We need a four-axis SCARA robot arm to sell to machine builders, who bolt it into their own assembly and packing machines. It picks parts from a conveyor and places them: 600 mm reach, 200 mm vertical stroke, 10 kg including the gripper. Placing must repeat within ±0.02 mm. With a light gripper I want top speeds, each joint alone, of 400°/s at the shoulder, 600°/s at the elbow, 2 m/s vertically and 2,000°/s at the tool. The shoulder should swing at least 150° each way and the elbow 130°. A load with 0.2 kg m² about the tool's axis must turn half round in half a second.

It stands on a machine bed with four M12 bolts on a 180 mm square. Grippers clamp on a 20 mm h7 shaft end with at least 10 mm of clear hole through it. At the top of the stroke that end must be at least 320 mm above the bed, and nothing may ever rise above 1 m. Keep it under 60 kg so that two people and a hoist can fit it. Customers need at least 20 signal wires and four 6 mm air lines at the forearm, and nothing of ours may snag as it swings. Machines stand side by side, so everything plugs in low at the back. Our existing cabinet, with four 200 V servo drives, runs it, and every machine has compressed air at 0.5 MPa or more.

Expect dry factory halls, three shifts, no washdown. If the power fails the load must stay up, and a fitter must be able to let it down by hand with the drives off. We'll build about 1,000 a year. It's a mid-priced product: buyers compare prices, but they pay for accuracy and few stoppages.

---

## What the load does to the arm

Stretched out, the shoulder turns the 10 kg load and about 3.5 kg of lifting parts at 0.6 m, and an outer arm of about 16 kg centred near 0.35 m: 13.5 × 0.6² + 16 × 0.35² ≈ 7 kg m². With 400 N m at the reducer's output that gives at most 57 rad/s², so 400°/s takes at least 0.12 s.

The lift carries 13.5 × 9.81 = 132 N with a full load and 34 N with none. The half turn needs 4π/0.5² = 50 rad/s², or 10 N m with 0.2 kg m².

The accuracy rules out ordinary gear play: one arc minute at the shoulder is 0.17 mm at 600 mm.

## Choices that shape the arm

| Question | Chosen | Rejected, and why |
|---|---|---|
| Reach | 250 + 350 mm | 300 + 300: at the lift's height, half the elbow motor (48.5), roll motor (60), lift motor (80), lift housing with rack guide (85) and half the sleeve round the tool shaft (16) add up to almost 290, leaving about 10 mm for all gaps |
| Shoulder and elbow | hollow strain wave reducers with built-in motors | planetary gearboxes: an arc minute or more of play, and rarely a way through the middle for cables |
| Lift | rack and pinion beside a splined shaft | ball screw: a 20 mm lead needs 6,000 rpm for 2 m/s, with nothing in hand |
| Weight of the load | air cylinder with a regulator | motor alone: 132 of its 185 N would go on holding; a spring cannot be reset for each gripper |
| Wiring | through both joints | a hose arching from base to forearm can snag and takes headroom |

## Torque and speed, joint by joint

| Joint | Drive | Rated / peak | Own top speed |
|---|---|---|---|
| Shoulder | 4.3 N m motor, 50:1 | 137 / 400 N m | 450°/s at 3,750 rpm |
| Elbow | 2.4 N m motor, 50:1 | 51 / 127 N m | 667°/s at 5,560 rpm |
| Lift | 0.95 N m servo, 3:1 belt, 28-tooth pinion | 185 / 380 N | 2.3 m/s at 4,700 rpm |
| Roll | 0.95 N m servo, 4:1 and 3:1 belts | 10 / 21 N m | 2,220°/s at 4,440 rpm |

At the two big joints the reducers set the limits, not the motors. At lift and roll the peak is set by 170 N of pull in the 3 mm pitch belts, less about a tenth for losses. The reducers' own crossed roller bearings carry the arms.

## A lift that neither drops nor rattles

The cylinder has a 25 mm bore and a 10 mm rod. At 0.35 MPa it pulls 412 mm² × 0.35 = 144 N, close to the full weight. The motor's 1.3 N m brake holds 1.3 × 3 / 0.014 = 279 N at the rack, twice the weight, so losing both air and power drops nothing.

A button on the forearm's tail frees that brake, but the cabinet's 24 V, which feed it, fail with the mains. So each robot is to come with a release plug on a fused 24 V battery of 1.2 Ah, and a charger; none of these is in the model yet. With the main switch locked off and the drives discharged, a fitter puts it on the pedestal's motor connector in place of the cabinet's plug. The brake draws 0.4 A, so the battery lasts for over an hour, and a stroke takes seconds. The plug also joins the lift motor's three phases, so that the motor slows the load: the full weight asks 132 × 0.014 / 3 = 0.62 N m of its rated 0.95, and the shaft creeps at 0.12 m/s at most. If the air is still on, its 144 N outweighs the load, so the fitter first turns the regulator down.

The rack must mesh without play. A bronze guide presses a roller on its back with four springs, each squeezed 4.26 mm at just over 25 N/mm: 427 N. The teeth push apart with 380 × tan 20° = 138 N, and I estimate 152 N more from the arm's swing, so the flanks stay in touch. Two set screws stand 0.2 mm behind the guide, so the teeth cannot jump in a crash.

The stroke is 215 mm between two urethane rings, of which the controller uses the middle 200. A full load in free fall brings 132 N × 0.215 m ≈ 28 J. At about 1.7 kN/mm a ring takes that in 5.8 mm with 9.8 kN, and the piston would touch its cap only after 7.5 mm.

## The tool shaft and its tilting moment

A 25 mm ball spline slides and turns in a nut low in the arm's nose, where the tool's lever is shortest. At the bottom of the used stroke the shaft's end is still 318 mm below the nut's bearings. I cap the tilting moment at 100 N m, which allows a 10 kg load with its centre at the shaft's end 100 / (10 × 0.318) = 31 m/s², and less if it hangs lower. The controller therefore lowers speed and acceleration with payload and depth. I prefer that to a thicker shaft, which every axis would have to carry.

## Eight lines through two turning joints

The motor trunk, encoder trunk, user cable and five air tubes make a bundle of 20.4 mm. They fill 47% of the elbow's 26 mm liner. The bundle is clamped at mid travel and twists 165° over 510 mm at the shoulder and 143° over 385 mm at the elbow, which is about 325 and 370°/m. That calls for torsion-rated lines. At the forearm the power and signal leads end in plugs, and the lines go in one at a time, so a damaged one can be replaced without cutting.

## Pieces, materials and processes

At 1,000 a year, sand-casting patterns and simple moulds pay. Dies for castings this hollow would not.

| Pieces | Material | Process | What it asks of the shape |
|---|---|---|---|
| Pedestal, inner arm, outer frame | A356 | sand cast, milled | 1° draft, about 2 mm stock on most machined faces, even walls |
| Yoke | A356 | investment cast, milled | thin plate and bowl in one |
| Hood, arm covers, cap, hatch | ABS | moulded | 1.6 to 3 mm walls, cored bosses |
| Top plate | C45 | turned, drilled | round steps |
| Panels, rear cover, bottom plate, service bracket, motor plates, guide bridge | steel sheet | laser, some bent | tapped sheet, 2.5 mm bends |
| Lift housing, idler bracket | 6061 | milled | bearing bores in line |
| Motor housings, shields, encoder covers | 6061 | turned, milled | pilots that centre each other |
| Rotor shafts, idler shaft | C45 | turned, milled; rotor shafts also hardened and ground | steps for bearings |
| Rack; pinion shaft | C45; 16MnCr5 | rack milled, pinion hobbed; both hardened, ground | ground running faces |
| Collars, head cap, yoke cap, rack foot | stainless 303 | turned | slits and slot milled after |
| Rack guide | phosphor bronze | milled | slot for the rack |
| Liners, bush, hose guide | acetal; 6061 at the elbow's liner | turned; hose guide laser cut | bevelled mouths on the turned ones |

Reducers, motors, encoders, ball spline, bearings, belts, stock pulleys, cylinder, regulator, connectors and buffers are bought.

## Building and servicing it

1. Build the shoulder drive on the top plate, then lower it into the pedestal.
2. Bolt on the inner arm with its stop block.
3. On the bench, build the elbow drive, spline, roll belts and lift into the outer frame. Set the rack's backstops with a feeler.
4. Set the outer arm on the inner arm and screw it from below.
5. Thread the lines from the pedestal, plug them in and close the clips at mid travel.
6. Fit panels and covers. Store the encoder offsets in a fixture, since the padded stops are too soft to zero against.

For service, the user panel lifts 150 mm on its cable loops and unplugs in the open, and the hood then lifts off over shaft, rack and cylinder. The backup cells come out with the rear cover.

## Check against the brief

| Target | Verdict |
|---|---|
| 600 mm reach, 200 mm stroke | met, except that close behind the pedestal the full stroke is barred |
| 10 kg | not shown until the inner arm's fatigue is worked out and tested; at reduced speed and acceleration when the shaft is low |
| Speeds with a light gripper | met by the drives: 450°/s, 667°/s, 2.3 m/s, 2,220°/s; the air cylinder must still be specified for 2 m/s |
| Swing ±150° and ±130° | met: ±165° and ±143° |
| ±0.02 mm | to be tested |
| Half turn in 0.5 s | met: 0.35 s at 21 N m |
| Shaft end 320 mm up | met: 361 mm |
| Below 1 m | met: 888 mm with the lift against its upper buffer |
| Under 60 kg | met: about 53 kg; lifting points for the hoist are still to be drawn |
| M12 pattern, 20 h7 shaft, 10 mm hole | met; the narrowest place is 11 mm |
| 20 wires, four air lines, no snagging | met: 24 wires, four lines, all inside |
| Plugs low at the back | met: panel centred 84 mm above the bed |
| 200 V cabinet, machine's air | air met: the balance needs 0.35 of 0.5 MPa; cabinet to be checked: peaks of 18, 7.5, 4.5 and 4.5 A, these encoders, release mode and dynamic brakes |
| Load stays up; lowered by hand | staying up met: the brake holds 279 N against 132 N; lowering in a power cut open until the release plug is designed. A button on the forearm's tail frees the brake with the drives off, fed by the cabinet in the pendant's release mode or, in a power cut, by the release plug's battery; before release a full load must be seen to sink slowly with mains and air both off |
| Three shifts | to be tested, once the life of reducers and harness is worked out for a real cycle |
| Mid price | not costed |

Weak spots, the first and third still open:

- The inner arm has little fatigue margin. I estimate a stress swing of 51 MPa where I allow 54, so it needs an endurance test, and before that a stress calculation of the casting as drawn, with thicker chords and ribs if the margin fails.
- Shoulder and elbow have no holding brakes. If a drive trips, the motor's own braking slows them.
- Behind the pedestal, within 250 mm of its axis, the controller must keep the yoke above 300 mm so that it clears the rear housing. The client must be asked whether the shorter stroke there will do.
- The balance pressure must be reset by hand when the gripper's weight changes much.

design.py (build123d, millimetres) builds the pieces and their assembly, and ends with product, the parts list, where each made piece names the folder of its shop programs. Part 1 of 5:

FILE: design.py
"""Floor-mounted four-axis SCARA robot: 600 mm reach, 200 mm stroke, 10 kg, with a rack lift and an air balance."""

import math
from collections import namedtuple
from functools import cache

from build123d import *

# Heights are above the floor. The pedestal's front is -y. Each arm has its joint's axis at x = 0 and reaches along +x.

# Axes
INNER, OUTER = 250, 350
SHOULDER_POSE, ELBOW_POSE = -157, 59  # from straight ahead
SHOULDER_RANGE, ELBOW_RANGE, ROLL_RANGE = 165, 143, 360
GEAR_RATIO = 50
SHEET, PLATE, ROLL_PLATE_T, COVER_WALL, SEAM = 3.04, 3.42, 4.76, 2.8, 0.5  # thicknesses
EDGE_BREAK = 0.35  # the chamfer on cut edges that a hand meets
FLOAT = 0.3  # end room behind a bearing, and the gap under a cap that clamps one

# Pedestal
FOOT_HALF, FOOT_T, FOOT_CORNER, FOOT_BOLT, FOOT_SEAT, SEAT_EDGE = 110, 28, 18, 90, 22, 72
NOTCH_W, NOTCH_H, NOTCH_BEVEL = 56, 8, 5
COLUMN_R, FLARE_Z, RIM_R, RIM_Z, PLATE_Z = 102, 225, 116, 341, 357
COLUMN_BORE, LIP_R, SPIGOT_R, SPIGOT_DEPTH, RECESS_R = 93.5, 84, 95.5, 18, 101
BOX_HALF, BOX_Y, BULGE_HALF, BULGE_Y = 70, 123, 64, 178
ROOF_COVE = [(34, 293, 1), (42, 292.7, 5), (55, 292.4, 8), (72, 291.2, 9), (90, 290.1, 9)]  # the blend from the rear housing's roof up the column: angle, height, size
PANEL_W, PANEL_H, PANEL_Z, REAR_W, REAR_H, REAR_Z = 134, 98, 84, 100, 82, 221
HATCH_ANGLE, HATCH_W, HATCH_H, HATCH_Z, HATCH_LAP, HATCH_DEPTH = 191, 106, 128, 103, 8, 3
HATCH_END_LAP, HATCH_PEG = 20, 54
RIM_BOLT_R, HUB_BLEND = 106, 5.5
STOCK, DRAFT = 2, 1  # machining stock on the castings, and their draft in degrees
SLOPE = math.tan(math.radians(DRAFT))

# Inner arm
SHOULDER_R, ELBOW_R, WAIST_R, HUB_R = 93, 77, 600, 90
HUB_Z, BELLY_Z, ARM_Z, ARM_EDGE_Z, ARM_TOP, CROWN = 363.5, 382, 400, 454, 469, 23
HUB_REBATE = (88, 2.5)  # radius and height of the step at the hub's lower edge
TOP_SEAM_Z, TOP_SEAM_X, TOP_SEAM_R, BELLY_END = 449, 107, 165, 128
ELBOW_SEAM_Z, ELBOW_SEAM_X, DOME_R, DOME_TOP = 448, INNER - 48, 74.5, 479
ELBOW_STOPS, ELBOW_STOP_Z, ELBOW_STOP_D = [(INNER - 100, y) for y in (55, -55)], ARM_TOP + 1, 15  # the stop screws stand on milled bosses
CAP_X, CAP_LONG, CAP_HALF, WINDOW_X = 176, 53, 29, 148
HARNESS_Z, HARNESS_BEND, HARNESS_BOW = 415, 34, 38
BUNDLE_D, CLIP_D, CLIP_WALL, CLIP_T, ARM_CLIP_X, BASE_CLIP_X = 20.4, 19, 2.8, 2.2, 60, 50  # the eight lines close together, and the clips whose cushions squeeze them
CLIP_AXIS, CLIP_SCREW = CLIP_D / 2 + CLIP_WALL, CLIP_D / 2 + 12

# Outer arm. A plan is (nose's x, tail's length, half width at the quill, half width behind the middle)
FLOOR_Z, BAND_Z, HOOD_Z, POST_Z, FRAME_WALL, FLOOR_T = 481, 543, 555, 570, 7, 9
BOW_X, WIDE_X, NOSE_FULL, TAIL_FULL = OUTER - 5, 200, 0.62, 0.74  # where the nose and the widest part begin, and how square the ends are
FRAME_ROWS = [(FLOOR_Z, (399, 75, 52, 60)), (512, (414.5, 75.8, 56.8, 62.4)), (BAND_Z, (419, 76.4, 59.5, 65))]  # height, plan
SEAM_PLAN = (421.5, 78, 61.5, 67)
# Height (0 is the seam, 1 the crease, 2 the roof), plan, and how far the wall's inside lies in and down
HOOD_ROWS = [(0, SEAM_PLAN, 1, 0.3), (0.5, (420.5, 74.5, 60.8, 65), 1, 0.1), (1, (409.5, 65.5, 57.2, 60), 0.95, 0.55), (1.7, (392, 45, 42, 43), 0.6, 0.9), (2.15, (372, 21, 22, 23), 0.4, 1)]
ROOF_R, ROOF_X, ROOF_Z, HOOD_WALL = 3700, -60, 653, 3
HOOD_POSTS = [(x, side * y) for x, y in ((88, 54), (194, 55), (306, 49.5)) for side in (1, -1)]
NOTCHES = [(49, 55), (49, -55), *HOOD_POSTS[2:]]
NOSE_Z, NOSE_BORE, LUG_X, LUG_L, LUG_W, LUG_Z = 459, 56, 114, 26, 15, 471.5
LUG_CORE, ELBOW_PAD = 10, (20, 4, 8)  # the lug's milled width, and the urethane pad on each flank: length, thickness, height
FRAME_PEGS, FRAME_PEG_D, FRAME_PEG_Z = [(x, -46) for x in (130, 205)], 12, 474  # bosses under the arm, which the user may drill for hose clips
NOSE = [(60, NOSE_Z), (78, 466), (86, 474), (96, FLOOR_Z)]  # diameter, height
VENT_X, VENT_Z, VENT_W, VENT_PITCH, VENT_ENDS = 66, 596, 1.4, 3, (233, 217, 196, 175, 152, 127, 100, 72)  # slits in the hood's side by the rack, the lowest first
VENT_BRIDGES = [(HOOD_POSTS[0][0], 13), (139, 3), (HOOD_POSTS[2][0], 13)]  # middle, width; the wide ones lie over the screws' bosses
MOUND_X, MOUND = 274, [(610, 2, 85, 50), (640, 5, 29, 38)]  # the oval boss round rack and cylinder: height, middle's y, half length, half width
USER_X, USER_L, USER_W, USER_Z, SOCKET_X = 79, 104, 52, 652.5, 63
USER_AIR = [(x, y) for x in (92, 110) for y in (9, -9)]
BUTTON_X, BUTTON_Z = -76.25, 528  # the brake's release is on the tail, far from all that it sets moving

# Quill, yoke and lift
QUILL_D, TOOL_D, QUILL_BORE, TIP_Z, QUILL_TOP = 25, 20, 12, 346.5, 850  # the tool seat is 20 h7
YOKE_Z, BOWL_Z, YOKE_PAD_Z, YOKE_T, YOKE_BOLT_R, YOKE_CAP_T = 415, 383.5, 418, 6, 24, 6
LOW_COLLAR_Z, LOW_COLLAR_H, COLLAR_Z, COLLAR_H, COLLAR_D, COLLAR_LIP, HEAD_H = 423, 9, 826, 15.5, 44, 4, 16
RACK_X, RACK_Y, RACK_W, RACK_Z, RACK_TOP, RACK_FOOT_H = 280, -16, 15.5, 428, 860, 14
AIR_X, AIR_Y, AIR_TOP, ROD_END_Z = 270, 22, 775, 437
MODULE, PINION_TEETH, PINION_Z = 1, 28, 573
PINION_X = RACK_X - RACK_W / 2 + MODULE - MODULE * PINION_TEETH / 2
SLAB_Z, SLAB_TOP, TOWER_TOP = 510, 530, 601  # lift housing
HOUSING_X0, TOWER_X1, SLAB_X1, SLAB_HALF, TOWER_Y0, TOWER_Y1 = 236, 279, 299, 46, -32.5, 4
NUT_L, NUT_D, NUT_SEAT_D, NUT_FLANGE_D, NUT_FLANGE_T, NUT_BOLT_R, NUT_END_R = 71, 48, 62, 78, 6, 35, 20  # rotary ball spline 25
HAT_Z, HAT_T = 492, 6
# A urethane ring at each end of the spline nut ends the lift's travel, and turns with the collar that meets it. At 1.7 kN/mm it takes 28 J, a full load's free fall
# from buffer to buffer, in 5.8 mm and with 9.8 kN, before the piston or the yoke meets anything. Its bore, diameter and height, and the piston's room beyond it
BUFFER_BORE, BUFFER_D, BUFFER_T, BUFFER_ROOM = 26, 38, 16, 7.5
NUT_Z, BUFFER_TOP = NOSE_Z + 11, 629
LIFT_UP = NUT_Z - BUFFER_T - (LOW_COLLAR_Z + LOW_COLLAR_H)
LIFT_DOWN = BUFFER_TOP - (COLLAR_Z - COLLAR_LIP)  # the controller uses the middle 200 mm between the buffers

# Toothed belts: pitch, width, teeth of the belt, of the small and of the large pulley
Belt = namedtuple("Belt", "pitch width teeth small large")
LIFT_BELT, FIRST_BELT, SECOND_BELT = Belt(3, 9, 114, 24, 72), Belt(3, 9, 114, 24, 96), Belt(5, 15, 113, 18, 54)
LAND, BACK = {3: 0.38, 5: 0.57}, {3: 0.8, 5: 1.17}  # inside and outside the pitch line, HTD 3M and 5M


def pitch_r(belt, teeth):
    return belt.pitch * teeth / (2 * math.pi)


def centres(belt):
    """The distance between the pulleys at which the belt is tight."""
    r1, r2, c = pitch_r(belt, belt.small), pitch_r(belt, belt.large), belt.pitch * belt.teeth / 3
    for _ in range(20):
        a = math.asin((r2 - r1) / c)
        c = (belt.pitch * belt.teeth - r1 * (math.pi - 2 * a) - r2 * (math.pi + 2 * a)) / (2 * math.cos(a))
    return c


IDLER_X = round(OUTER - centres(SECOND_BELT), 2)
ROLL_MOTOR_X = round(IDLER_X - centres(FIRST_BELT), 2)
LIFT_MOTOR_X = round(PINION_X - centres(LIFT_BELT), 2)
SECOND_BELT_Z, FIRST_BELT_Z, ROLL_PLATE_Z, LIFT_BELT_Y, LIFT_FOOT_Z = 500, 524, 531, -43, 530
IDLER_BASE, IDLER_LUG_Z, IDLER_TOP, IDLER_BACK, IDLER_FRONT, IDLER_HALF = 8, 511, 516, 18, 30, 32
ROLL_POSTS = [(ROLL_MOTOR_X + x, y) for x in (-18, 18) for y in (41, -41)]
LIFT_FOOT = (129, -47)
BEND_R, SLOT = 2.5, 4  # inner radius of the plates' bends, and the travel of their slots


class Drive(namedtuple("Drive", "flange_d flange_t bolt_r bolt body_d depth out_z length bore shaft_d out_d out_r out_bolt in_d in_r in_bolt "
                                "stator_d stack winding gap_d rotor_d seal bearing case_d foot_d foot_r end_bolt liner")):
    """A hollow strain wave unit with a built-in motor. z = 0 is the reducer's seat; the output looks up and the motor hangs below."""
    mount = -20  # the motor housing's flange
    in_z = property(lambda s: s.out_z + 1 - s.length)
    seal_z = property(lambda s: s.in_z + 2.5)
    stack_z = property(lambda s: s.seal_z - s.seal[2] - 3 - s.winding)
    end_z = property(lambda s: s.stack_z - s.stack - s.winding - 8)
    shield_z = property(lambda s: s.end_z - s.bearing[2] - 2)
    cover_z = property(lambda s: s.shield_z - 16)
    end_r = property(lambda s: (s.case_d + s.stator_d) / 4)
    foot_t = property(lambda s: s.bolt + 4)
    cup_d = property(lambda s: s.bearing[0] - 7)
    ring_d = property(lambda s: s.bearing[0] - 2)
    reader_r = property(lambda s: s.bearing[1] / 2 + 5)
    flat_r = property(lambda s: s.case_d / 2 - 1)  # the bare face of the power socket and the earth stud
    socket_z = property(lambda s: s.end_z + 11)
    stud_z = property(lambda s: s.end_z + 26)
    signal_at = property(lambda s: polar(s.reader_r - 2, ENCODER_ANGLE))
    liner_r = property(lambda s: s.liner[0] / 2 + 4.5)


SHOULDER = Drive(175, 14, 79, 6, 140, 40, 30, 79, 46, 55, 118, 44, 6, 64, 27.5, 4, 115, 25, 6.5, 87, 72, (80, 100, 10), (70, 90, 10), 134, 176, 81.5, 4, (44, 38, 0))
ELBOW = Drive(115, 9, 51, 4, 90, 27.5, 21, 55.5, 29, 35, 76, 28.5, 4, 42, 17.75, 3, 85, 23, 5.5, 63, 51, (55, 72, 8), (50, 65, 7), 97, 113, 52.5, 3, (28, 26, 7))
SHOULDER_SEAT, SHOULDER_TURN, POWER_ANGLE, ENCODER_ANGLE = 345, -60, 150, 220
SHOULDER_FACE, ELBOW_FACE = SHOULDER_SEAT + SHOULDER.out_z, FLOOR_Z - ELBOW.out_z
HUB_FLOOR, ELBOW_FLOOR, PILOT = 387, 446, 2

# Service bracket and battery board in the pedestal
BRACKET_X, BRACKET_Y, BRACKET_W, BRACKET_TOP = -30, -7, 84, 126
BOARD_L, BOARD_W, BOARD_T, BOARD_Z, BOARD_GAP, PLUG_H = 76, 54, 1.6, 92, 6, 8
BOARD_HOLES = [(x, y) for x in (-34, 34) for y in (-23, 23)]
ENCODER_PLUGS, TRUNK_PLUG, BATTERY_PLUG = [(x, 12) for x in (-24, -8, 8, 24)], (-12, -16), (20, -16)

# Square-flange connectors: flange, half of the screws' square, shell behind the panel, coupling barrel. The larger is MIL-DTL-5015, shell 22
Socket = namedtuple("Socket", "flange bolt back barrel")
POWER_SOCKET, SIGNAL_SOCKET = Socket(41.3, 15.875, 34, 34.9), Socket(36, 14.5, 24, 28)
BASE_SOCKETS = [(POWER_SOCKET, 32, 101), (SIGNAL_SOCKET, -34, 103), (SIGNAL_SOCKET, -6, 61)]  # motors, user lines and encoders at x, z, with a finger's room between their plugs
BASE_AIR = [*[(x, z) for z in (70, 52) for x in (28, 46)], (-42, 52)]  # four user lines, then the balance
# The earth bar lies on a bare patch inside the panel. Each conductor has a way of its own: pitch, and the angle at which each terminal points
EARTH_BAR, EARTH_X, EARTH_Z, EARTH_FIXING, EARTH_PITCH, EARTH_ANGLES = (66, 9, 5), -19, 82, 28, 9.5, (-80, -80, 80, 80, 80)

PITCH = {3: 0.5, 4: 0.7, 5: 0.8, 6: 1, 8: 1.25, 12: 1, 16: 0.75, 22: 1.5}  # fine above M8
CLEAR, INSERT_D = {3: 3.4, 4: 4.5, 5: 5.5, 6: 6.6, 8: 9}, {3: 4, 5: 6}
UP, DOWN, FORE, AFT, LEFT, RIGHT = (0, 0, 1), (0, 0, -1), (1, 0, 0), (-1, 0, 0), (0, 1, 0), (0, -1, 0)
STANDING = (Align.CENTER, Align.CENTER, Align.MIN)


# ---------------------------------------------------------------- features that many pieces share

def polar(r, angle):
    return r * math.cos(math.radians(angle)), r * math.sin(math.radians(angle))


def ring(r, count, z, start=0, x=0):
    return [(x + polar(r, start + 360 * k / count)[0], polar(r, start + 360 * k / count)[1], z) for k in range(count)]


def level(points, z):
    return [(p[0], p[1], z) for p in points]


def grid(a, b):
    return [(u, v) for u in (-a, a) for v in (-b, b)]


def rod(d, z0, z1, at=(0, 0), top=None):
    """An upright round, or a cone that is top across at z1."""
    base = Plane((at[0], at[1], z0))
    return Solid.make_cone(d / 2, top / 2, z1 - z0, base) if top else Solid.make_cylinder(d / 2, z1 - z0, base)


def block(x0, x1, y0, y1, z0, z1):
    return Solid.make_box(x1 - x0, y1 - y0, z1 - z0, Plane((x0, y0, z0)))


def peg(d, start, way, length):
    return Solid.make_cylinder(d / 2, length, Plane(start, z_dir=way))


def pad(w, h, r, plane, length, taper=0):
    """A rounded rectangle drawn out from a plane."""
    with BuildPart() as part:
        with BuildSketch(plane):
            RectangleRounded(w, h, r)
        extrude(amount=length, taper=taper)
    return part.part


def slot(length, width, point, height):
    """An upright slot along x."""
    with BuildPart() as part:
        with BuildSketch(Plane(point)):
            SlotOverall(length, width)
        extrude(amount=height)
    return part.part


def section(profile):
    """The half section of a round piece, from (diameter, z) corners; a third number chamfers that corner."""
    with BuildSketch(Plane.XZ) as sketch:
        Polygon(*[(d / 2, z) for d, z in chamfered(profile)], align=None)
    return sketch.sketch


def chamfered(profile):
    corners = []
    for k, (d, z, *size) in enumerate(profile):
        for other in (profile[k - 1], profile[(k + 1) % len(profile)]) if size else ():
            share = size[0] / math.hypot((other[0] - d) / 2, other[1] - z)
            corners.append((d + (other[0] - d) * share, z + (other[1] - z) * share))
        corners += [] if size else [(d, z)]
    return corners


def turned(profile):
    with BuildPart() as part:
        revolve(section(profile), Axis.Z)
    return part.part


def washer(bore, d, z0, z1, edge=0):
    corner = (edge,) if edge else ()
    return turned([(bore, z0), (d, z0, *corner), (d, z1, *corner), (bore, z1)])


# A row of like holes. kind: drill, tap, ream or sink (flat-bottomed). They start at the points and run along way.
Holes = namedtuple("Holes", "kind d depth at way")


def core_size(holes):
    """Diameter and full depth of what the drill leaves."""
    if holes.kind == "tap":
        return round(holes.d - PITCH[holes.d] + 0.001, 1), holes.depth + 2 * PITCH[holes.d]
    return (round(holes.d - 0.2, 1), holes.depth + 1) if holes.kind == "ream" else (holes.d, holes.depth)


def drilled(rows):
    """What the drills, taps and reamers take away."""
    cuts = []
    for holes in rows:
        d, depth = core_size(holes)
        point = 0 if holes.kind == "sink" else d / 2 * math.tan(math.radians(20))
        steps = [(d, holes.depth), (d, depth)] if d != holes.d else []
        cutter = turned([(0, 0), (holes.d, 0), (holes.d, holes.depth), *steps, (0, depth + point)]).solid()
        cuts += [cutter.moved(Location(Plane(p, z_dir=holes.way))) for p in holes.at]
    return cuts


def seats(holes, lift=0):
    """Places for the screws of these holes, their heads lift before the holes' mouths."""
    out = -Vector(holes.way)
    return [Location(Plane(Vector(p) + out * lift, z_dir=out)) for p in holes.at]


def sheet_holes(*rows):
    """Takes (diameter, points) rows out of the sketch in hand."""
    for d, points in rows:
        with Locations(*points):
            Circle(d / 2, mode=Mode.SUBTRACT)


# ---------------------------------------------------------------- pedestal

RIM_BOLTS = ring(RIM_BOLT_R, 8, RIM_Z, 135)[:7]  # the eighth place, at the rear, is the shoulder's stop
PANEL_BOLTS, REAR_BOLTS = grid(PANEL_W / 2 - 4.5, PANEL_H / 2 - 12), grid(REAR_W / 2 - 6, REAR_H / 2 - 6)
PANEL_FACE, REAR_FACE = BOX_Y - 2.5, BULGE_Y - 2.5
PEDESTAL_HOLES = {
    "floor": Holes("drill", 14, FOOT_SEAT + 2, level(grid(FOOT_BOLT, FOOT_BOLT), 0), UP),  # M12 floor bolts
    "dowel": Holes("ream", 8, FOOT_T + 2, [(x, -60, 0) for x in (102, -102)], UP),
    "bottom": Holes("tap", 4, 9, ring(90, 4, NOTCH_H, 45), UP),
    "rim": Holes("tap", 8, 15, RIM_BOLTS, DOWN),
    "panel": Holes("tap", 4, 8, [(x, PANEL_FACE, PANEL_Z + z) for x, z in PANEL_BOLTS], RIGHT),
    "rear": Holes("tap", 4, 8, [(x, REAR_FACE, REAR_Z + z) for x, z in REAR_BOLTS], RIGHT),
    "roof": Holes("drill", 6, 7, [(side * x, 164, 278) for x in (42, 53) for side in (1, -1)], DOWN),
    "hatch": Holes("drill", 10, 9, [(*polar(COLUMN_R - HATCH_DEPTH, HATCH_ANGLE), HATCH_Z + z) for z in (HATCH_PEG, -HATCH_PEG)], (*polar(-1, HATCH_ANGLE), 0)),
}
HATCH_PLANE = Plane((0, 0, HATCH_Z), x_dir=(*polar(1, HATCH_ANGLE + 90), 0), z_dir=(*polar(1, HATCH_ANGLE), 0))
HATCH_PEGS, PEG_D, PEG_BEAD, GROMMET_D, GROMMET_T = [(0, HATCH_PEG), (0, -HATCH_PEG)], 4, 4.48, 13, 1.5
GROMMET_Z = math.sqrt(COLUMN_BORE ** 2 - GROMMET_D ** 2 / 4) - GROMMET_T  # its flange lies against the wall's inside


def parted(outline, half):
    """A (y, z) outline drawn out to both sides of the pedestal's parting, with draft."""
    with BuildPart() as part:
        with BuildSketch(Plane.YZ):
            Polygon(*outline, align=None)
        extrude(amount=half, both=True, taper=DRAFT)
    return part.part


def bulge(inset):
    """The rear housing, whose sides run into the column on a tangent."""
    touch = math.degrees(math.atan2(BULGE_Y, BULGE_HALF) - math.acos(COLUMN_R / math.hypot(BULGE_HALF, BULGE_Y)))
    x, y = polar(COLUMN_R - 0.3 - inset, touch)
    half = BULGE_HALF - inset * math.tan(math.radians(45 - touch / 2))  # the slanting sides are as thick as the back
    with BuildPart() as part:
        with BuildSketch() as plan:
            Polygon((x, y), (half, BULGE_Y - inset), (0, BULGE_Y + BULGE_HALF * SLOPE - inset), (-half, BULGE_Y - inset), (-x, y), align=None)
            fillet([v for v in plan.vertices() if v.Y > BOX_Y and abs(v.X) > 1], 12 - inset)
        extrude(amount=RIM_Z)
        add(parted([(0, 138 + inset), (112, 143 + inset), (150, 156 + inset), (190, 181 + inset), (190, 269 - inset), (95, 293 - inset), (0, 297 - inset)], COLUMN_R), mode=Mode.INTERSECT)
    return part.part


def roof_cove():
    flare = ((RIM_R - COLUMN_R) ** 2 + (RIM_Z - FLARE_Z) ** 2) / (2 * (RIM_R - COLUMN_R))
    wall = lambda z: COLUMN_R + flare - math.sqrt(flare ** 2 - (z - FLARE_Z) ** 2) - 0.2
    with BuildPart() as part:
        for angle, z, size in [*ROOF_COVE, *[(180 - a, z, size) for a, z, size in ROOF_COVE[-2::-1]]]:
            r, toe = wall(z), z - 0.3 - 0.25 * size * math.sin(math.radians(angle)) ** 2
            with BuildSketch(Plane((0, 0, 0), x_dir=(*polar(1, angle), 0), z_dir=(*polar(1, angle - 90), 0))):
                with BuildLine():
                    arc = ThreePointArc((wall(z + size), z + size), (r + 0.33 * size, z + 0.21 * size), (r + size, toe))
                    Polyline(arc @ 1, (r - 2, toe - 3), (r - 2, z + size), arc @ 0)
                make_face()
        loft()
    return part.part


@cache
def pedestal_skin():
    """The casting's outside."""
    rise = FOOT_HALF * SLOPE
    with BuildPart() as foot:  # drafted both ways from the parting
        with BuildSketch(Plane.XY.offset(-STOCK - rise)) as plan:
            Polygon((-5, -FOOT_HALF - rise / 2), (FOOT_HALF, rise / 2 - FOOT_HALF), (FOOT_HALF, FOOT_HALF - rise / 2), (-5, FOOT_HALF + rise / 2), align=None)
            fillet(plan.vertices().group_by(Axis.X)[-1], FOOT_CORNER)
        extrude(amount=2 * FOOT_T)
        split(bisect_by=Plane((0, 0, FOOT_T + rise / 2), z_dir=(SLOPE, 0, 1)), keep=Keep.BOTTOM)
        fillet([e for e in foot.faces().sort_by(Axis.Z)[-1].edges() if e.center().X > 0], 2.5)
        split(bisect_by=Plane((0, 0, -STOCK - rise), z_dir=(-SLOPE, 0, 1)))
        split(bisect_by=Plane.YZ)
        mirror(about=Plane.YZ)
        for x, y in grid(1, 1):  # bolt seats
            add(pad(70, 70, 14, Plane((x * (SEAT_EDGE + 35), y * (SEAT_EDGE + 35), FOOT_SEAT), z_dir=(x * SLOPE, 0, 1), x_dir=(1, 0, -x * SLOPE)), 10, -15), mode=Mode.SUBTRACT)
    with BuildPart() as skin:
        with BuildSketch(Plane.XZ):
            with BuildLine():
                Polyline((RIM_R, RIM_Z), (RIM_R, RIM_Z + STOCK + 2 * rise), (0, RIM_Z + STOCK + 2 * rise), (0, 10), (COLUMN_R + 6, 10), (COLUMN_R + 6, FOOT_T - 1))
                RadiusArc((COLUMN_R + 6, FOOT_T - 1), (COLUMN_R, FOOT_T + 6), 7.1)
                Line((COLUMN_R, FOOT_T + 6), (COLUMN_R, FLARE_Z))
                TangentArc((COLUMN_R, FLARE_Z), (RIM_R, RIM_Z), tangent=(0, 1))
            make_face()
        revolve(axis=Axis.Z)
        add(parted([(-130, 0), (130, 0), (130, RIM_Z + STOCK + rise), (-130, RIM_Z + STOCK + rise)], RIM_R + 1), mode=Mode.INTERSECT)
        add(foot.part)
        add(parted([(40, 12), (BOX_Y + BOX_HALF * SLOPE, 12), (BOX_Y + BOX_HALF * SLOPE, 165), (40, 165)], BOX_HALF))  # connector box
        rear = bulge(0)
        add(rear.fillet(6, [e for e in rear.edges() if e.bounding_box().min.Z > 265 and e.center().Y > 97 and abs(e.center().X) > 5 and e.bounding_box().size.Y + e.bounding_box().size.X > 3]))
        add(roof_cove())
    return skin.part


@cache
def pedestal_room():
    """What the core leaves hollow, with the seats of the panels and the hatch."""
    panel, rear = Plane.XZ.offset(-PANEL_FACE).shift_origin((0, PANEL_FACE, PANEL_Z)), Plane.XZ.offset(-REAR_FACE).shift_origin((0, REAR_FACE, REAR_Z))
    with BuildPart() as hatch:
        add(pad(HATCH_W + 2 * SEAM, HATCH_H + 2 * SEAM, 10, HATCH_PLANE.offset(60), 50))
        add(rod(2 * (COLUMN_R - HATCH_DEPTH), 0, RIM_Z), mode=Mode.SUBTRACT)
        add(pad(HATCH_W - 2 * HATCH_LAP, HATCH_H - 2 * HATCH_END_LAP, 6, HATCH_PLANE.offset(60), 50))
    with BuildPart() as room:
        revolve(section([(0, -10), (2 * LIP_R, -10), (2 * LIP_R, 20), (2 * COLUMN_BORE, 30), (2 * COLUMN_BORE, RIM_Z + 10), (0, RIM_Z + 10)]), Axis.Z)
        add(bulge(9))
        add(pad(PANEL_W - 21, PANEL_H - 16, 8, panel, 60))
        add(pad(PANEL_W - 21, PANEL_H + 46, 8, panel.offset(8).shift_origin((0, PANEL_FACE - 8, PANEL_Z + 11)), 52))  # thins the walls over and under the panel
        add(pad(PANEL_W + 1, PANEL_H + 1, 4, panel, -10))
        add(pad(REAR_W - 24, REAR_H - 8, 8, rear, 20))
        add(pad(REAR_W + 1, REAR_H + 1, 4, rear, -10))
        add(hatch.part)
    return room.part


def make_pedestal():
    notch = [(-NOTCH_W / 2 - NOTCH_BEVEL, 0), (NOTCH_W / 2 + NOTCH_BEVEL, 0), (NOTCH_W / 2, NOTCH_BEVEL), (NOTCH_W / 2, NOTCH_H), (-NOTCH_W / 2, NOTCH_H), (-NOTCH_W / 2, NOTCH_BEVEL)]
    with BuildPart() as part:
        add(pedestal_skin())
        add(pedestal_room(), mode=Mode.SUBTRACT)
        add([block(-200, 200, -200, 200, -20, 0), rod(300, RIM_Z, RIM_Z + 20), rod(2 * RECESS_R, -1, NOTCH_H)], mode=Mode.SUBTRACT)
        add(turned([(0, RIM_Z - SPIGOT_DEPTH), (2 * SPIGOT_R, RIM_Z - SPIGOT_DEPTH), (2 * SPIGOT_R, RIM_Z - 1), (2 * SPIGOT_R + 2, RIM_Z), (0, RIM_Z)]), mode=Mode.SUBTRACT)
        for plane in (Plane.XZ, Plane.YZ):  # notches under the foot's sides
            with BuildSketch(plane):
                Polygon(*notch, align=None)
            extrude(amount=150, both=True, mode=Mode.SUBTRACT)
        add(drilled(PEDESTAL_HOLES.values()), mode=Mode.SUBTRACT)
    return part.part


PLATE_UNDER = SHOULDER_SEAT + Drive.mount
TOP_PLATE = [(SHOULDER.body_d + 0.02, PLATE_UNDER, 0.5), (2 * SPIGOT_R - 0.15, PLATE_UNDER, 1), (2 * SPIGOT_R - 0.15, RIM_Z), (2 * RIM_R, RIM_Z, 0.5), (2 * RIM_R, PLATE_Z, 1),
             (2 * (HUB_R + HUB_BLEND), PLATE_Z), (2 * HUB_R, HUB_Z - 1.5), (SHOULDER.flange_d + 1, HUB_Z - 1.5, 0.5), (SHOULDER.flange_d + 1, SHOULDER_SEAT), (SHOULDER.body_d + 0.02, SHOULDER_SEAT, 1)]
TOP_PLATE_HOLES = {
    "sink": Holes("sink", 14, 9, level(RIM_BOLTS, PLATE_Z), DOWN),
    "rim": Holes("drill", CLEAR[8], 8, level(RIM_BOLTS, PLATE_Z - 9), DOWN),
    "stop": Holes("tap", 8, 19, [(0, RIM_BOLT_R, PLATE_Z)], DOWN),
    "reducer": Holes("tap", 6, 14, ring(SHOULDER.bolt_r, 12, SHOULDER_SEAT), DOWN),
    "motor": Holes("tap", 6, 12, ring(SHOULDER.foot_r, 4, PLATE_UNDER, 45 + SHOULDER_TURN), UP),
}


def make_top_plate():
    with BuildPart() as part:
        revolve(section(TOP_PLATE), Axis.Z)
        add(drilled(TOP_PLATE_HOLES.values()), mode=Mode.SUBTRACT)
        sink = TOP_PLATE_HOLES["sink"]
        add([rod(sink.d, PLATE_Z - EDGE_BREAK, PLATE_Z, p, sink.d + 2 * EDGE_BREAK) for p in sink.at], mode=Mode.SUBTRACT)
    return part.part


def make_hatch():
    """Flush in the column's side. Two beaded pegs snap into rubber grommets, so a blade in the seam lifts it out. It looks along +z from the column's axis, which is y."""
    along = Plane((0, -HATCH_H, 0), z_dir=LEFT)
    with BuildPart() as part:
        add(pad(HATCH_W, HATCH_H, 9.5, Plane.XY.offset(70), 40))
        add(Solid.make_cylinder(COLUMN_R, 2 * HATCH_H, along), mode=Mode.INTERSECT)
        add(Solid.make_cylinder(COLUMN_R - HATCH_DEPTH, 2 * HATCH_H, along), mode=Mode.SUBTRACT)
        stem = turned([(0, GROMMET_Z - 4), (PEG_D - 1, GROMMET_Z - 4), (PEG_BEAD, GROMMET_Z - 1), (PEG_BEAD, GROMMET_Z - 0.5), (PEG_D, GROMMET_Z), (PEG_D, COLUMN_R - 2), (0, COLUMN_R - 2)])
        add([stem.moved(Pos(p)) for p in HATCH_PEGS])
    return part.part


# Flat panels lie on z = 0 and are seen from outside.
SOCKET_PLAY, BULKHEAD_D, REGULATOR_X, CELLS_X, CELLS_BOLT = 0.5, 12.3, 17.5, -19.5, 32


def on_panel(x, z):
    return -x, z - PANEL_Z


FLAT_TAPS = {
    "connector_panel": [Holes("tap", 3, 4.5, [(*on_panel(x + u, z + v), SHEET) for kind, x, z in BASE_SOCKETS for u, v in grid(kind.bolt, kind.bolt)], DOWN),
                        Holes("tap", 4, 4.5, [(*on_panel(EARTH_X + x, EARTH_Z), 0) for x in (EARTH_FIXING, -EARTH_FIXING)], UP)],
    "user_panel": [Holes("tap", 3, 4.5, [(SOCKET_X - USER_X + u, v, SHEET) for u, v in grid(SIGNAL_SOCKET.bolt, SIGNAL_SOCKET.bolt)], DOWN)],
    "rear_cover": [Holes("tap", 3, 4.5, [(CELLS_X, y, 0) for y in (CELLS_BOLT, -CELLS_BOLT)], UP)],
}
REGULATOR_BOLTS, REGULATOR_DIALS = [(REGULATOR_X + x, 0) for x in (-13, 13)], [(REGULATOR_X, y) for y in (17, -17)]
USER_BOLTS = [(33, 0), (125, 19), (125, -19)]
BRACKET_BOLT_X, BRACKET_BOLT_YS = 18, (-30, 30)
BRACKET_BOLTS = [(BRACKET_X - BRACKET_BOLT_X, BRACKET_Y + y) for y in BRACKET_BOLT_YS]
BASE_CLIP_BOLT = (BASE_CLIP_X - CLIP_SCREW, 0)


def make_connector_panel():
    with BuildPart() as part:
        with BuildSketch():
            RectangleRounded(PANEL_W, PANEL_H, 4)
            sheet_holes((CLEAR[4], PANEL_BOLTS), (BULKHEAD_D, [on_panel(*p) for p in BASE_AIR]), *[(kind.back + SOCKET_PLAY, [on_panel(x, z)]) for kind, x, z in BASE_SOCKETS])
        extrude(amount=SHEET)
        add(drilled(FLAT_TAPS["connector_panel"]), mode=Mode.SUBTRACT)
    return part.part


def make_rear_cover():
    """It carries the regulator and the cells, which come out with it."""
    with BuildPart() as part:
        with BuildSketch():
            RectangleRounded(REAR_W, REAR_H, 4)
            sheet_holes((CLEAR[4], REAR_BOLTS + REGULATOR_BOLTS), (28, REGULATOR_DIALS))
        extrude(amount=SHEET)
        add(drilled(FLAT_TAPS["rear_cover"]), mode=Mode.SUBTRACT)
    return part.part


def make_bottom_plate():
    with BuildPart() as part:
        with BuildSketch():
            Circle(RECESS_R - 3)
            sheet_holes((CLEAR[4], [p[:2] for p in PEDESTAL_HOLES["bottom"].at] + BRACKET_BOLTS), (CLEAR[6], [BASE_CLIP_BOLT]))
        extrude(amount=SHEET)
    return part.part


def flange(plane, width, t, length, holes=()):
    """A square bend and its leg. plane's origin is the middle of the sheet's edge, on the face inside the bend; its x runs on out of the sheet, its z the way the leg points."""
    with BuildPart() as part:
        with BuildSketch(Plane.XZ):
            with Locations((0, BEND_R)):
                Circle(BEND_R + t)
                Circle(BEND_R, mode=Mode.SUBTRACT)
                Rectangle(20, 20, align=(Align.MIN, Align.MAX), mode=Mode.INTERSECT)
            with Locations((BEND_R, BEND_R)):
                Rectangle(t, length - BEND_R, align=Align.MIN)
        extrude(amount=width / 2, both=True)
        for d, y, z in holes:
            add(peg(d, (0, y, z), FORE, 20), mode=Mode.SUBTRACT)
    return part.part.moved(Location(plane))


# The service bracket is drawn from the board's side: x is the pedestal's -y, y is height.
BRACKET_FOOT_Y, BRACKET_LEG = NOTCH_H + SHEET + BEND_R, 26
BRACKET_FOOT_HOLES = [(CLEAR[4], y, BRACKET_BOLT_X - SHEET) for y in BRACKET_BOLT_YS]
BRACKET_TAPS = {"board": Holes("tap", 3, 4.5, [(x, BOARD_Z + y, SHEET) for x, y in BOARD_HOLES], DOWN)}


def service_bracket_flat():
    with BuildSketch() as flat:
        with Locations((0, BRACKET_FOOT_Y)):
            Rectangle(BRACKET_W, BRACKET_TOP - BRACKET_FOOT_Y, align=(Align.CENTER, Align.MIN))
        fillet(flat.vertices().group_by(Axis.Y)[-1], 6)
    return flat.sketch


def make_service_bracket():
    with BuildPart() as part:
        extrude(service_bracket_flat(), SHEET)
        add(flange(Plane((0, BRACKET_FOOT_Y, SHEET), x_dir=RIGHT, z_dir=UP), BRACKET_W, SHEET, BRACKET_LEG, BRACKET_FOOT_HOLES))
        add(drilled(BRACKET_TAPS.values()), mode=Mode.SUBTRACT)
    return part.part


def make_battery_board():
    with BuildPart() as part:
        with BuildSketch():
            Rectangle(BOARD_L, BOARD_W)
            sheet_holes((3.2, BOARD_HOLES))
        extrude(amount=BOARD_T)
    return part.part


# ---------------------------------------------------------------- shoulder and elbow drives

def reducer_holes(s):
    return {"flange": Holes("drill", CLEAR[s.bolt], s.flange_t + 1, ring(s.bolt_r, 12, s.flange_t), DOWN),
            "output": Holes("sink", s.out_bolt, 2 * s.out_bolt + 1, ring(s.out_r, 12, s.out_z), DOWN),
            "input": Holes("sink", s.in_bolt, 6.5, ring(s.in_r, 6, s.in_z), UP)}


def make_reducer_housing(s):
    with BuildPart() as part:
        revolve(section([(s.shaft_d + 0.9, -s.depth), (s.body_d, -s.depth, 0.8), (s.body_d, 0), (s.flange_d, 0), (s.flange_d, s.flange_t), (s.body_d, s.flange_t),
                         (s.body_d, s.out_z - 3, 0.8), (s.out_d + 0.2, s.out_z - 3), (s.out_d + 0.2, 2), (s.shaft_d + 0.9, 2)]), Axis.Z)
        add(drilled([reducer_holes(s)["flange"]]), mode=Mode.SUBTRACT)
    return part.part


def make_reducer_output(s):
    with BuildPart() as part:
        add(washer(s.shaft_d + 0.2, s.out_d, 2.1, s.out_z, 0.5))
        add(drilled([reducer_holes(s)["output"]]), mode=Mode.SUBTRACT)
    return part.part


def make_reducer_input(s):
    with BuildPart() as part:
        revolve(section([(s.bore, s.in_z), (s.in_d, s.in_z, 0.3), (s.in_d, -s.depth - 0.2), (s.shaft_d, -s.depth - 0.2), (s.shaft_d, s.out_z + 1, 0.5), (s.bore, s.out_z + 1)]), Axis.Z)
        add(drilled([reducer_holes(s)["input"]]), mode=Mode.SUBTRACT)
    return part.part


O_CORD, O_DEPTH, O_WIDTH, SHIELD_SPIGOT, LINER_OUT = 1.5, 1.2, 2, 5, 9
POWER_THREAD, SIGNAL_THREAD, PLUG_NUT, SOCKET_STUB, FLAT_L, STUD_L, LINER_FLANGE, COVER_FLOOR, PILOT_PLAY = 12, 8, 8, 4.5, 33, 16, 3, 5, 0.03


def housing_profile(s):
    seat, bore, neck = s.body_d + 0.03, s.stator_d + 0.05, max(s.case_d, s.body_d + 7)
    step = [(neck, s.seal_z - 2), (s.case_d, s.seal_z - 2 - (neck - s.case_d) / 2)] if neck > s.case_d else []
    return [(seat + 2 * O_WIDTH, s.mount), (s.foot_d, s.mount, 0.5), (s.foot_d, s.mount - s.foot_t, 0.5), (neck, s.mount - s.foot_t), *step, (s.case_d, s.end_z, 0.5),
            (bore, s.end_z, 0.7), (bore, s.stack_z), (s.stator_d - 3.5, s.stack_z),
            (s.stator_d - 3.5, s.seal_z - s.seal[2]), (s.seal[1], s.seal_z - s.seal[2], 0.8), (s.seal[1], s.seal_z), (s.seal[1] - 8, s.seal_z), (s.seal[1] - 8, -s.depth - 1.5),
            (seat, -s.depth - 1.5), (seat, s.mount - O_DEPTH, 0.3), (seat + 2 * O_WIDTH, s.mount - O_DEPTH)]


def on_flat(s, z):
    """A place on the motor housing's flat: its z points outward, its x to the encoder's end."""
    return Location(Plane((*polar(s.flat_r, POWER_ANGLE), z), x_dir=DOWN, z_dir=(*polar(1, POWER_ANGLE), 0)))


def housing_holes(s):
    side = lambda d, z: Holes("tap", d, s.flat_r - s.stator_d / 2 + 2.5, [(*polar(s.flat_r, POWER_ANGLE), z)], (*polar(-1, POWER_ANGLE), 0))
    return {"foot": Holes("drill", CLEAR[s.bolt], s.foot_t + 1, ring(s.foot_r, 4, s.mount, 45), DOWN),
            "end": Holes("tap", s.end_bolt, 2 * s.end_bolt + 6, ring(s.end_r, 6, s.end_z), UP),
            "socket": side(POWER_THREAD, s.socket_z), "earth": side(4, s.stud_z)}


def shaft_profile(s, stock=0.0):
    """The seal's track is hardened. It is then ground, with the wave generator's pilot (H7) and the bearing's seat (k5)."""
    top, end, web, track, seat = s.in_z + 3, s.shield_z - 8, s.in_z - s.in_bolt - 1, s.seal[0] + stock, s.bearing[0] + 0.01 + stock
    pilot = s.in_d + PILOT_PLAY - stock
    return [(pilot, top, 0.4), (track, top, 0.4), (track, s.stack_z + 2, 0.8), (s.rotor_d - 0.03, s.stack_z + 2), (s.rotor_d - 0.03, s.end_z), (seat, s.end_z),
            (seat, s.shield_z - 2, 0.4), (s.ring_d - 0.03, s.shield_z - 2), (s.ring_d - 0.03, end, 0.4), (s.cup_d, end, 0.4), (s.cup_d, web), (s.bore, web), (s.bore, s.in_z), (pilot, s.in_z)]


def shaft_holes(s):
    return {"web": Holes("drill", CLEAR[s.in_bolt], s.in_bolt + 1.5, ring(s.in_r, 6, s.in_z), DOWN)}


def shield_profile(s):
    """The reducer holds the rotor endwise, so the bearing finds its own place in an H7 seat and is bonded there."""
    seat, spigot, floor = s.bearing[1] + 0.02, s.end_z + SHIELD_SPIGOT, s.shield_z + 2 - FLOAT
    pilot, rim = s.stator_d - 1 - PILOT_PLAY, s.shield_z + PILOT  # centres the cover, and with it the cable liner
    return [(seat, spigot, 0.8), (s.stator_d, spigot, 0.5), (s.stator_d, s.end_z), (s.case_d, s.end_z, 0.5), (s.case_d, rim, 0.5), (pilot, rim), (pilot, s.shield_z, 0.5),
            (seat - 4, s.shield_z, 0.3), (seat - 4, floor), (seat, floor)]


def shield_groove(s):
    """Root diameter and both flanks of the O-ring's groove in the spigot."""
    middle = s.end_z + SHIELD_SPIGOT / 2
    return s.stator_d + 0.05 - 2 * O_DEPTH, middle - O_WIDTH / 2, middle + O_WIDTH / 2


def shield_holes(s):
    return {"end": Holes("drill", CLEAR[s.end_bolt], s.end_z - s.shield_z - PILOT + 1, ring(s.end_r, 6, s.shield_z + PILOT), UP),
            "reader": Holes("tap", 3, 6, [(*polar(s.reader_r, ENCODER_ANGLE + a), s.shield_z) for a in (-24, 24)], UP)}


def cover_profile(s):
    rim, floor = s.shield_z + PILOT, s.cover_z + COVER_FLOOR
    return [(s.stator_d - 1, rim, 0.3), (s.case_d, rim, 0.5), (s.case_d, s.cover_z, 1), (s.liner[0] + 0.05, s.cover_z, 0.6), (s.liner[0] + 0.05, floor), (s.stator_d - 1, floor)]


def cover_holes(s):
    return {"end": Holes("drill", CLEAR[s.end_bolt], s.shield_z + PILOT - s.cover_z + 1, ring(s.end_r, 6, s.cover_z), UP),
            "socket": Holes("drill", SIGNAL_THREAD + 1, COVER_FLOOR + 1, [(*s.signal_at, s.cover_z)], UP),
            "liner": Holes("tap", 3, COVER_FLOOR + 1, ring(s.liner_r, 3, s.cover_z), UP)}


def liner_profile(s):
    """A tube with a flange. At the elbow a neck stands out beyond the flange."""
    (outer, bore, neck), face, high, rim = s.liner, s.cover_z - LINER_FLANGE, s.out_z + LINER_OUT, 2 * s.liner_r + 7
    mouth = [(bore, face - neck, 0.3), (outer, face - neck, 0.3), (outer, face)] if neck else [(bore, face, 0.5)]
    return [*mouth, (rim, face, 0.3), (rim, s.cover_z), (outer, s.cover_z), (outer, high, 0.4), (bore, high, 0.3)]


def liner_holes(s):
    return {"cover": Holes("drill", CLEAR[3], LINER_FLANGE + 0.5, ring(s.liner_r, 3, s.cover_z - LINER_FLANGE), UP)}


def round_piece(profile, holes):
    with BuildPart() as part:
        revolve(section(profile), Axis.Z)
        add(drilled(holes.values()), mode=Mode.SUBTRACT)
    return part.part


def make_motor_housing(s):
    with BuildPart() as part:
        add(round_piece(housing_profile(s), housing_holes(s)))
        add(block(s.flat_r, s.case_d, -20, 20, s.end_z, s.end_z + FLAT_L).rotate(Axis.Z, POWER_ANGLE), mode=Mode.SUBTRACT)
    return part.part


def make_rotor_shaft(s):
    return round_piece(shaft_profile(s), shaft_holes(s))


def make_end_shield(s):
    root, low, high = shield_groove(s)
    with BuildPart() as part:
        add(round_piece(shield_profile(s), shield_holes(s)))
        add(washer(root, s.case_d, low, high), mode=Mode.SUBTRACT)
    return part.part


def make_encoder_cover(s):
    return round_piece(cover_profile(s), cover_holes(s))


def make_cable_liner(s):
    """Half of the neck is milled away, so that a tie draws the harness into the other half."""
    face = s.cover_z - LINER_FLANGE
    with BuildPart() as part:
        add(round_piece(liner_profile(s), liner_holes(s)))
        if s.liner[2]:
            add(block(0, 30, -30, 30, face - s.liner[2], face), mode=Mode.SUBTRACT)
    return part.part


# The bush in the inner arm that steadies the free end of the elbow's liner, and leads the harness into it by a flared mouth
BUSH_D, BUSH_FLANGE_D, BUSH_Z, BUSH_STEP = 38, 44, ELBOW_FACE - 3.5, ELBOW_FACE - LINER_OUT - 0.5
LINER_BUSH = [(ELBOW.shaft_d + 2, ELBOW_FACE), (BUSH_FLANGE_D - 0.2, ELBOW_FACE, 0.3), (BUSH_FLANGE_D - 0.2, BUSH_Z), (BUSH_D - 0.05, BUSH_Z), (BUSH_D - 0.05, ELBOW_FLOOR - 2, 0.5),
              (BUSH_D - 5, ELBOW_FLOOR - 2, 0.8), (ELBOW.liner[1] - 0.4, BUSH_STEP - 1.5), (ELBOW.liner[1] - 0.4, BUSH_STEP), (ELBOW.liner[0] + 0.1, BUSH_STEP),
              (ELBOW.liner[0] + 0.1, ELBOW_FACE - 2, 0.8), (ELBOW.shaft_d + 2, ELBOW_FACE - 2)]


def make_liner_bush():
    return round_piece(LINER_BUSH, {})


def make_stator(s):
    with BuildPart() as part:
        add(washer(s.gap_d, s.stator_d, s.stack_z - s.stack, s.stack_z))
        with Locations((0, 0, s.stack_z - s.stack)), PolarLocations(s.gap_d / 2, 12):
            Box(2.4, 1.5, s.stack, align=STANDING, mode=Mode.SUBTRACT)  # slot mouths
    return part.part


def make_winding(s):
    """The potted end turns stand 2.5 clear of the housing's bore and the rotor, and 3 clear of both ends."""
    with BuildPart() as part:
        for z in (s.stack_z, s.stack_z - s.stack - s.winding):
            add(washer(s.gap_d + 3.8, s.stator_d - 8.5, z, z + s.winding, 1))
    return part.part


def make_rotor(s):
    with BuildPart() as part:
        add(washer(s.rotor_d, s.gap_d - 1.2, s.stack_z - s.stack - 2, s.stack_z + 2))
        with Locations((0, 0, s.stack_z - s.stack - 2)), PolarLocations(s.gap_d / 2, 10):
            Box(7, 0.8, s.stack + 4, align=STANDING, mode=Mode.SUBTRACT)  # between the magnets
    return part.part


def make_shaft_seal(s):
    (bore, d, w), z = s.seal, s.seal_z
    return turned([(d, z), (d, z - w, 0.5), (bore + 3, z - w), (bore, z - 3), (bore, z - 2), (bore + 4, z - 2), (bore + 5, z - w + 2), (d - 4, z - w + 2), (d - 4, z)])


def make_encoder_ring(s):
    return washer(s.ring_d, s.ring_d + 10, s.shield_z - 8, s.shield_z - 2, 0.4)

def make_encoder_reader(s):
    """Its socket stands out through the cover."""
    with BuildPart() as part:
        with BuildSketch(Plane.XZ):
            Polygon((s.ring_d / 2 + 5.6, s.shield_z), (s.reader_r + 3.5, s.shield_z), (s.reader_r + 3.5, s.shield_z - 7), (s.ring_d / 2 + 5.6, s.shield_z - 7), align=None)
        sector = revolve(axis=Axis.Z, revolution_arc=64, mode=Mode.PRIVATE)
        add(sector.rotate(Axis.Z, ENCODER_ANGLE - 32))
        add(rod(SIGNAL_THREAD, s.cover_z - 1 - PLUG_NUT, s.shield_z - 7, s.signal_at))
        add([peg(CLEAR[3], p, DOWN, 7) for p in shield_holes(s)["reader"].at], mode=Mode.SUBTRACT)
    return part.part


def make_o_ring(bore):
    with BuildPart() as part:
        with BuildSketch(Plane.XZ):
            with Locations((bore / 2 + O_CORD / 2, 0)):
                Circle(O_CORD / 2)
        revolve(axis=Axis.Z)
    return part.part


# ---------------------------------------------------------------- inner arm

def arm_outline(inset, z):
    """Two round ends and a hollow arc on each side."""
    cx = ((SHOULDER_R + WAIST_R) ** 2 - (ELBOW_R + WAIST_R) ** 2 + INNER ** 2) / (2 * INNER)
    cy = math.sqrt((SHOULDER_R + WAIST_R) ** 2 - cx ** 2)
    a, b = (SHOULDER_R - inset) / (SHOULDER_R + WAIST_R), (ELBOW_R - inset) / (ELBOW_R + WAIST_R)
    side = [(a * cx, a * cy), (cx, cy - WAIST_R - inset), (INNER + b * (cx - INNER), b * cy)]
    points = level([*side, (INNER + ELBOW_R - inset, 0), *[(x, -y) for x, y in side[::-1]], (inset - SHOULDER_R, 0), side[0]], z)
    return Wire([Edge.make_three_point_arc(*points[k:k + 3]) for k in (0, 2, 4, 6)])


def arm_body(*rows):
    """Through (inset, z) rows of the arm's outline."""
    return Solid.make_loft([arm_outline(*row) for row in rows], ruled=True)


def arm_crown(wall=0.0):
    return arm_body((wall, ARM_Z), (1 + wall, ARM_EDGE_Z - 0.5 * wall), (CROWN + 0.3 * wall, ARM_TOP - wall))


def top_zone(grow, z):
    """What lies behind the top cover's curved seam."""
    d = 2 * (TOP_SEAM_R + grow)
    return rod(d, z, z + 40, (TOP_SEAM_X - TOP_SEAM_R, 0), d + (2 if grow > 0 else -2))


TOP_COVER_BOLTS = [(-86, 0), (84, 66), (84, -66)]
TOP_BOSS_D, TOP_BOSS_ANGLES = 12.4, (180, 40, -40)  # the cover's bosses, and the way from each to its wall
TOP_CORNER_CORES = [(86, y) for y in (73, -73)]  # blind holes that keep the wall even in the cover's corners
ELBOW_COVER_BOLTS = [(INNER - 40, y) for y in (65, -65)]
LOWER_COVER_BOLTS = [(164, 60), (164, -60), (INNER + 43, 43), (INNER + 43, -43)]
CAP_BOLTS = [(118, 0), (156, 31.5), (156, -31.5)]
STOP_BLOCK_X, STOP_BLOCK_L, STOP_BLOCK_Z = 108, 24, 359
# The stop block's flange is keyed into a pocket of the belly, which takes the blow; its web has a urethane pad on each flank
STOP_FLANGE_W, STOP_FLANGE_T, STOP_KEY, STOP_CORNER, STOP_WEB, STOP_PAD_T = 60, 12, 4, 5, 20, 8
STOP_SEAT_Z, STOP_POCKET = BELLY_Z + STOP_KEY, (STOP_BLOCK_L + 0.2, STOP_FLANGE_W + 0.06, STOP_CORNER)
STOP_BLOCK_BOLTS = [(STOP_BLOCK_X, y) for y in (23.5, -23.5)]
CLIP_Z, ARM_EARTH_X = HARNESS_Z - CLIP_AXIS, -66
INNER_ARM_HOLES = {
    "shoulder": Holes("drill", CLEAR[6], 13, ring(SHOULDER.out_r, 12, HUB_FLOOR), DOWN),
    "elbow": Holes("drill", CLEAR[4], 15, ring(ELBOW.out_r, 12, ELBOW_FACE, x=INNER), DOWN),
    "top cover": Holes("tap", 4, 9, level(TOP_COVER_BOLTS, TOP_SEAM_Z), DOWN),
    "elbow cover": Holes("tap", 3, 7, level(ELBOW_COVER_BOLTS, ELBOW_SEAM_Z), DOWN),
    "cap": Holes("tap", 3, 8, level(CAP_BOLTS, ARM_TOP), DOWN),
    "stops": Holes("tap", 8, 15, level(ELBOW_STOPS, ELBOW_STOP_Z), DOWN),
    "clip": Holes("tap", 6, 12, [(ARM_CLIP_X, CLIP_SCREW, CLIP_Z)], DOWN),
    "lower cover": Holes("tap", 4, 9, level(LOWER_COVER_BOLTS, ARM_Z), UP),
    "earth": Holes("tap", 4, 9, [(ARM_EARTH_X, 0, HUB_FLOOR + STOCK)], DOWN),
    "stop block": Holes("tap", 6, 15, level(STOP_BLOCK_BOLTS, STOP_SEAT_Z), UP),
}
SKIRT_BORE, SHOULDER_HOLE, HUB_SPOT, ELBOW_SPOT, WINDOW_D = 170, 58, 102, 68, 30
# Where the belly ends, a chord along each side wall's lower edge takes over its load, from the top cover's post on and round the elbow: width, thickness at its edge and at the wall
CHORD_W, CHORD_T, CHORD_ROOT = 18, 10, 14
# Inside the lower cover a gusset blends each chord into the belly's end: length, depth at the belly, radius in plan
GUSSET_L, GUSSET_H, GUSSET_R = 28, 11, 20
GUSSET_NOTCH_Y, GUSSET_NOTCH_W = 51, 28
ARM_RIB_Y, ARM_RIB_T, ARM_RIB_FOOT_X, ARM_RIB_TOP_X = 53, 8, -20, 60  # a rib on each side rises from the hub to the top cover's post
# From the post a haunch between side wall and crown bridges the steps at both covers' seams: x and z along its underside
HAUNCH = [(TOP_COVER_BOLTS[1][0], 427), (96, 439), (ELBOW_STOPS[0][0], 446), (196, 434), (218, 434), (INNER, 442)]
ELBOW_BOSS_BLEND = 6


@cache
def belly_gussets():
    root, low = BELLY_END - 1, ARM_Z - GUSSET_H
    with BuildPart() as part:
        with BuildSketch(Plane.XZ):
            Polygon((root, low), (BELLY_END + GUSSET_L, ARM_Z), (root, ARM_Z), align=None)
        extrude(amount=SHOULDER_R, both=True)
        add(arm_body((11.5, low), (10, ARM_Z)), mode=Mode.INTERSECT)
        with BuildSketch(Plane.XY.offset(low)) as mouth:
            add(Face(arm_outline(CHORD_W, 0)))
            split(bisect_by=Plane.YZ.offset(root))
            fillet(mouth.vertices().group_by(Axis.X)[0], GUSSET_R)
        extrude(amount=GUSSET_H, mode=Mode.SUBTRACT)
    return part.part


def arm_ribs():
    post, foot = TOP_COVER_BOLTS[1][0], HUB_FLOOR + 1
    with BuildPart() as part:
        with BuildSketch(Plane.XZ):
            Polygon((ARM_RIB_FOOT_X, foot), (post, foot), *HAUNCH, (INNER, ARM_TOP), (ARM_RIB_TOP_X, ARM_TOP), (ARM_RIB_TOP_X, TOP_SEAM_Z), align=None)
        extrude(amount=SHOULDER_R, both=True)
        between = pad(3 * INNER, 2 * ARM_RIB_Y, 1, Plane((0, 0, foot)), 90, -DRAFT)
        outside = [pad(200, 60, 4, Plane((post - 103, side * (ARM_RIB_Y + ARM_RIB_T + 30), foot)), 90, -DRAFT) for side in (1, -1)]
        add([top_zone(SEAM, TOP_SEAM_Z), between, *outside], mode=Mode.SUBTRACT)
    return part.part
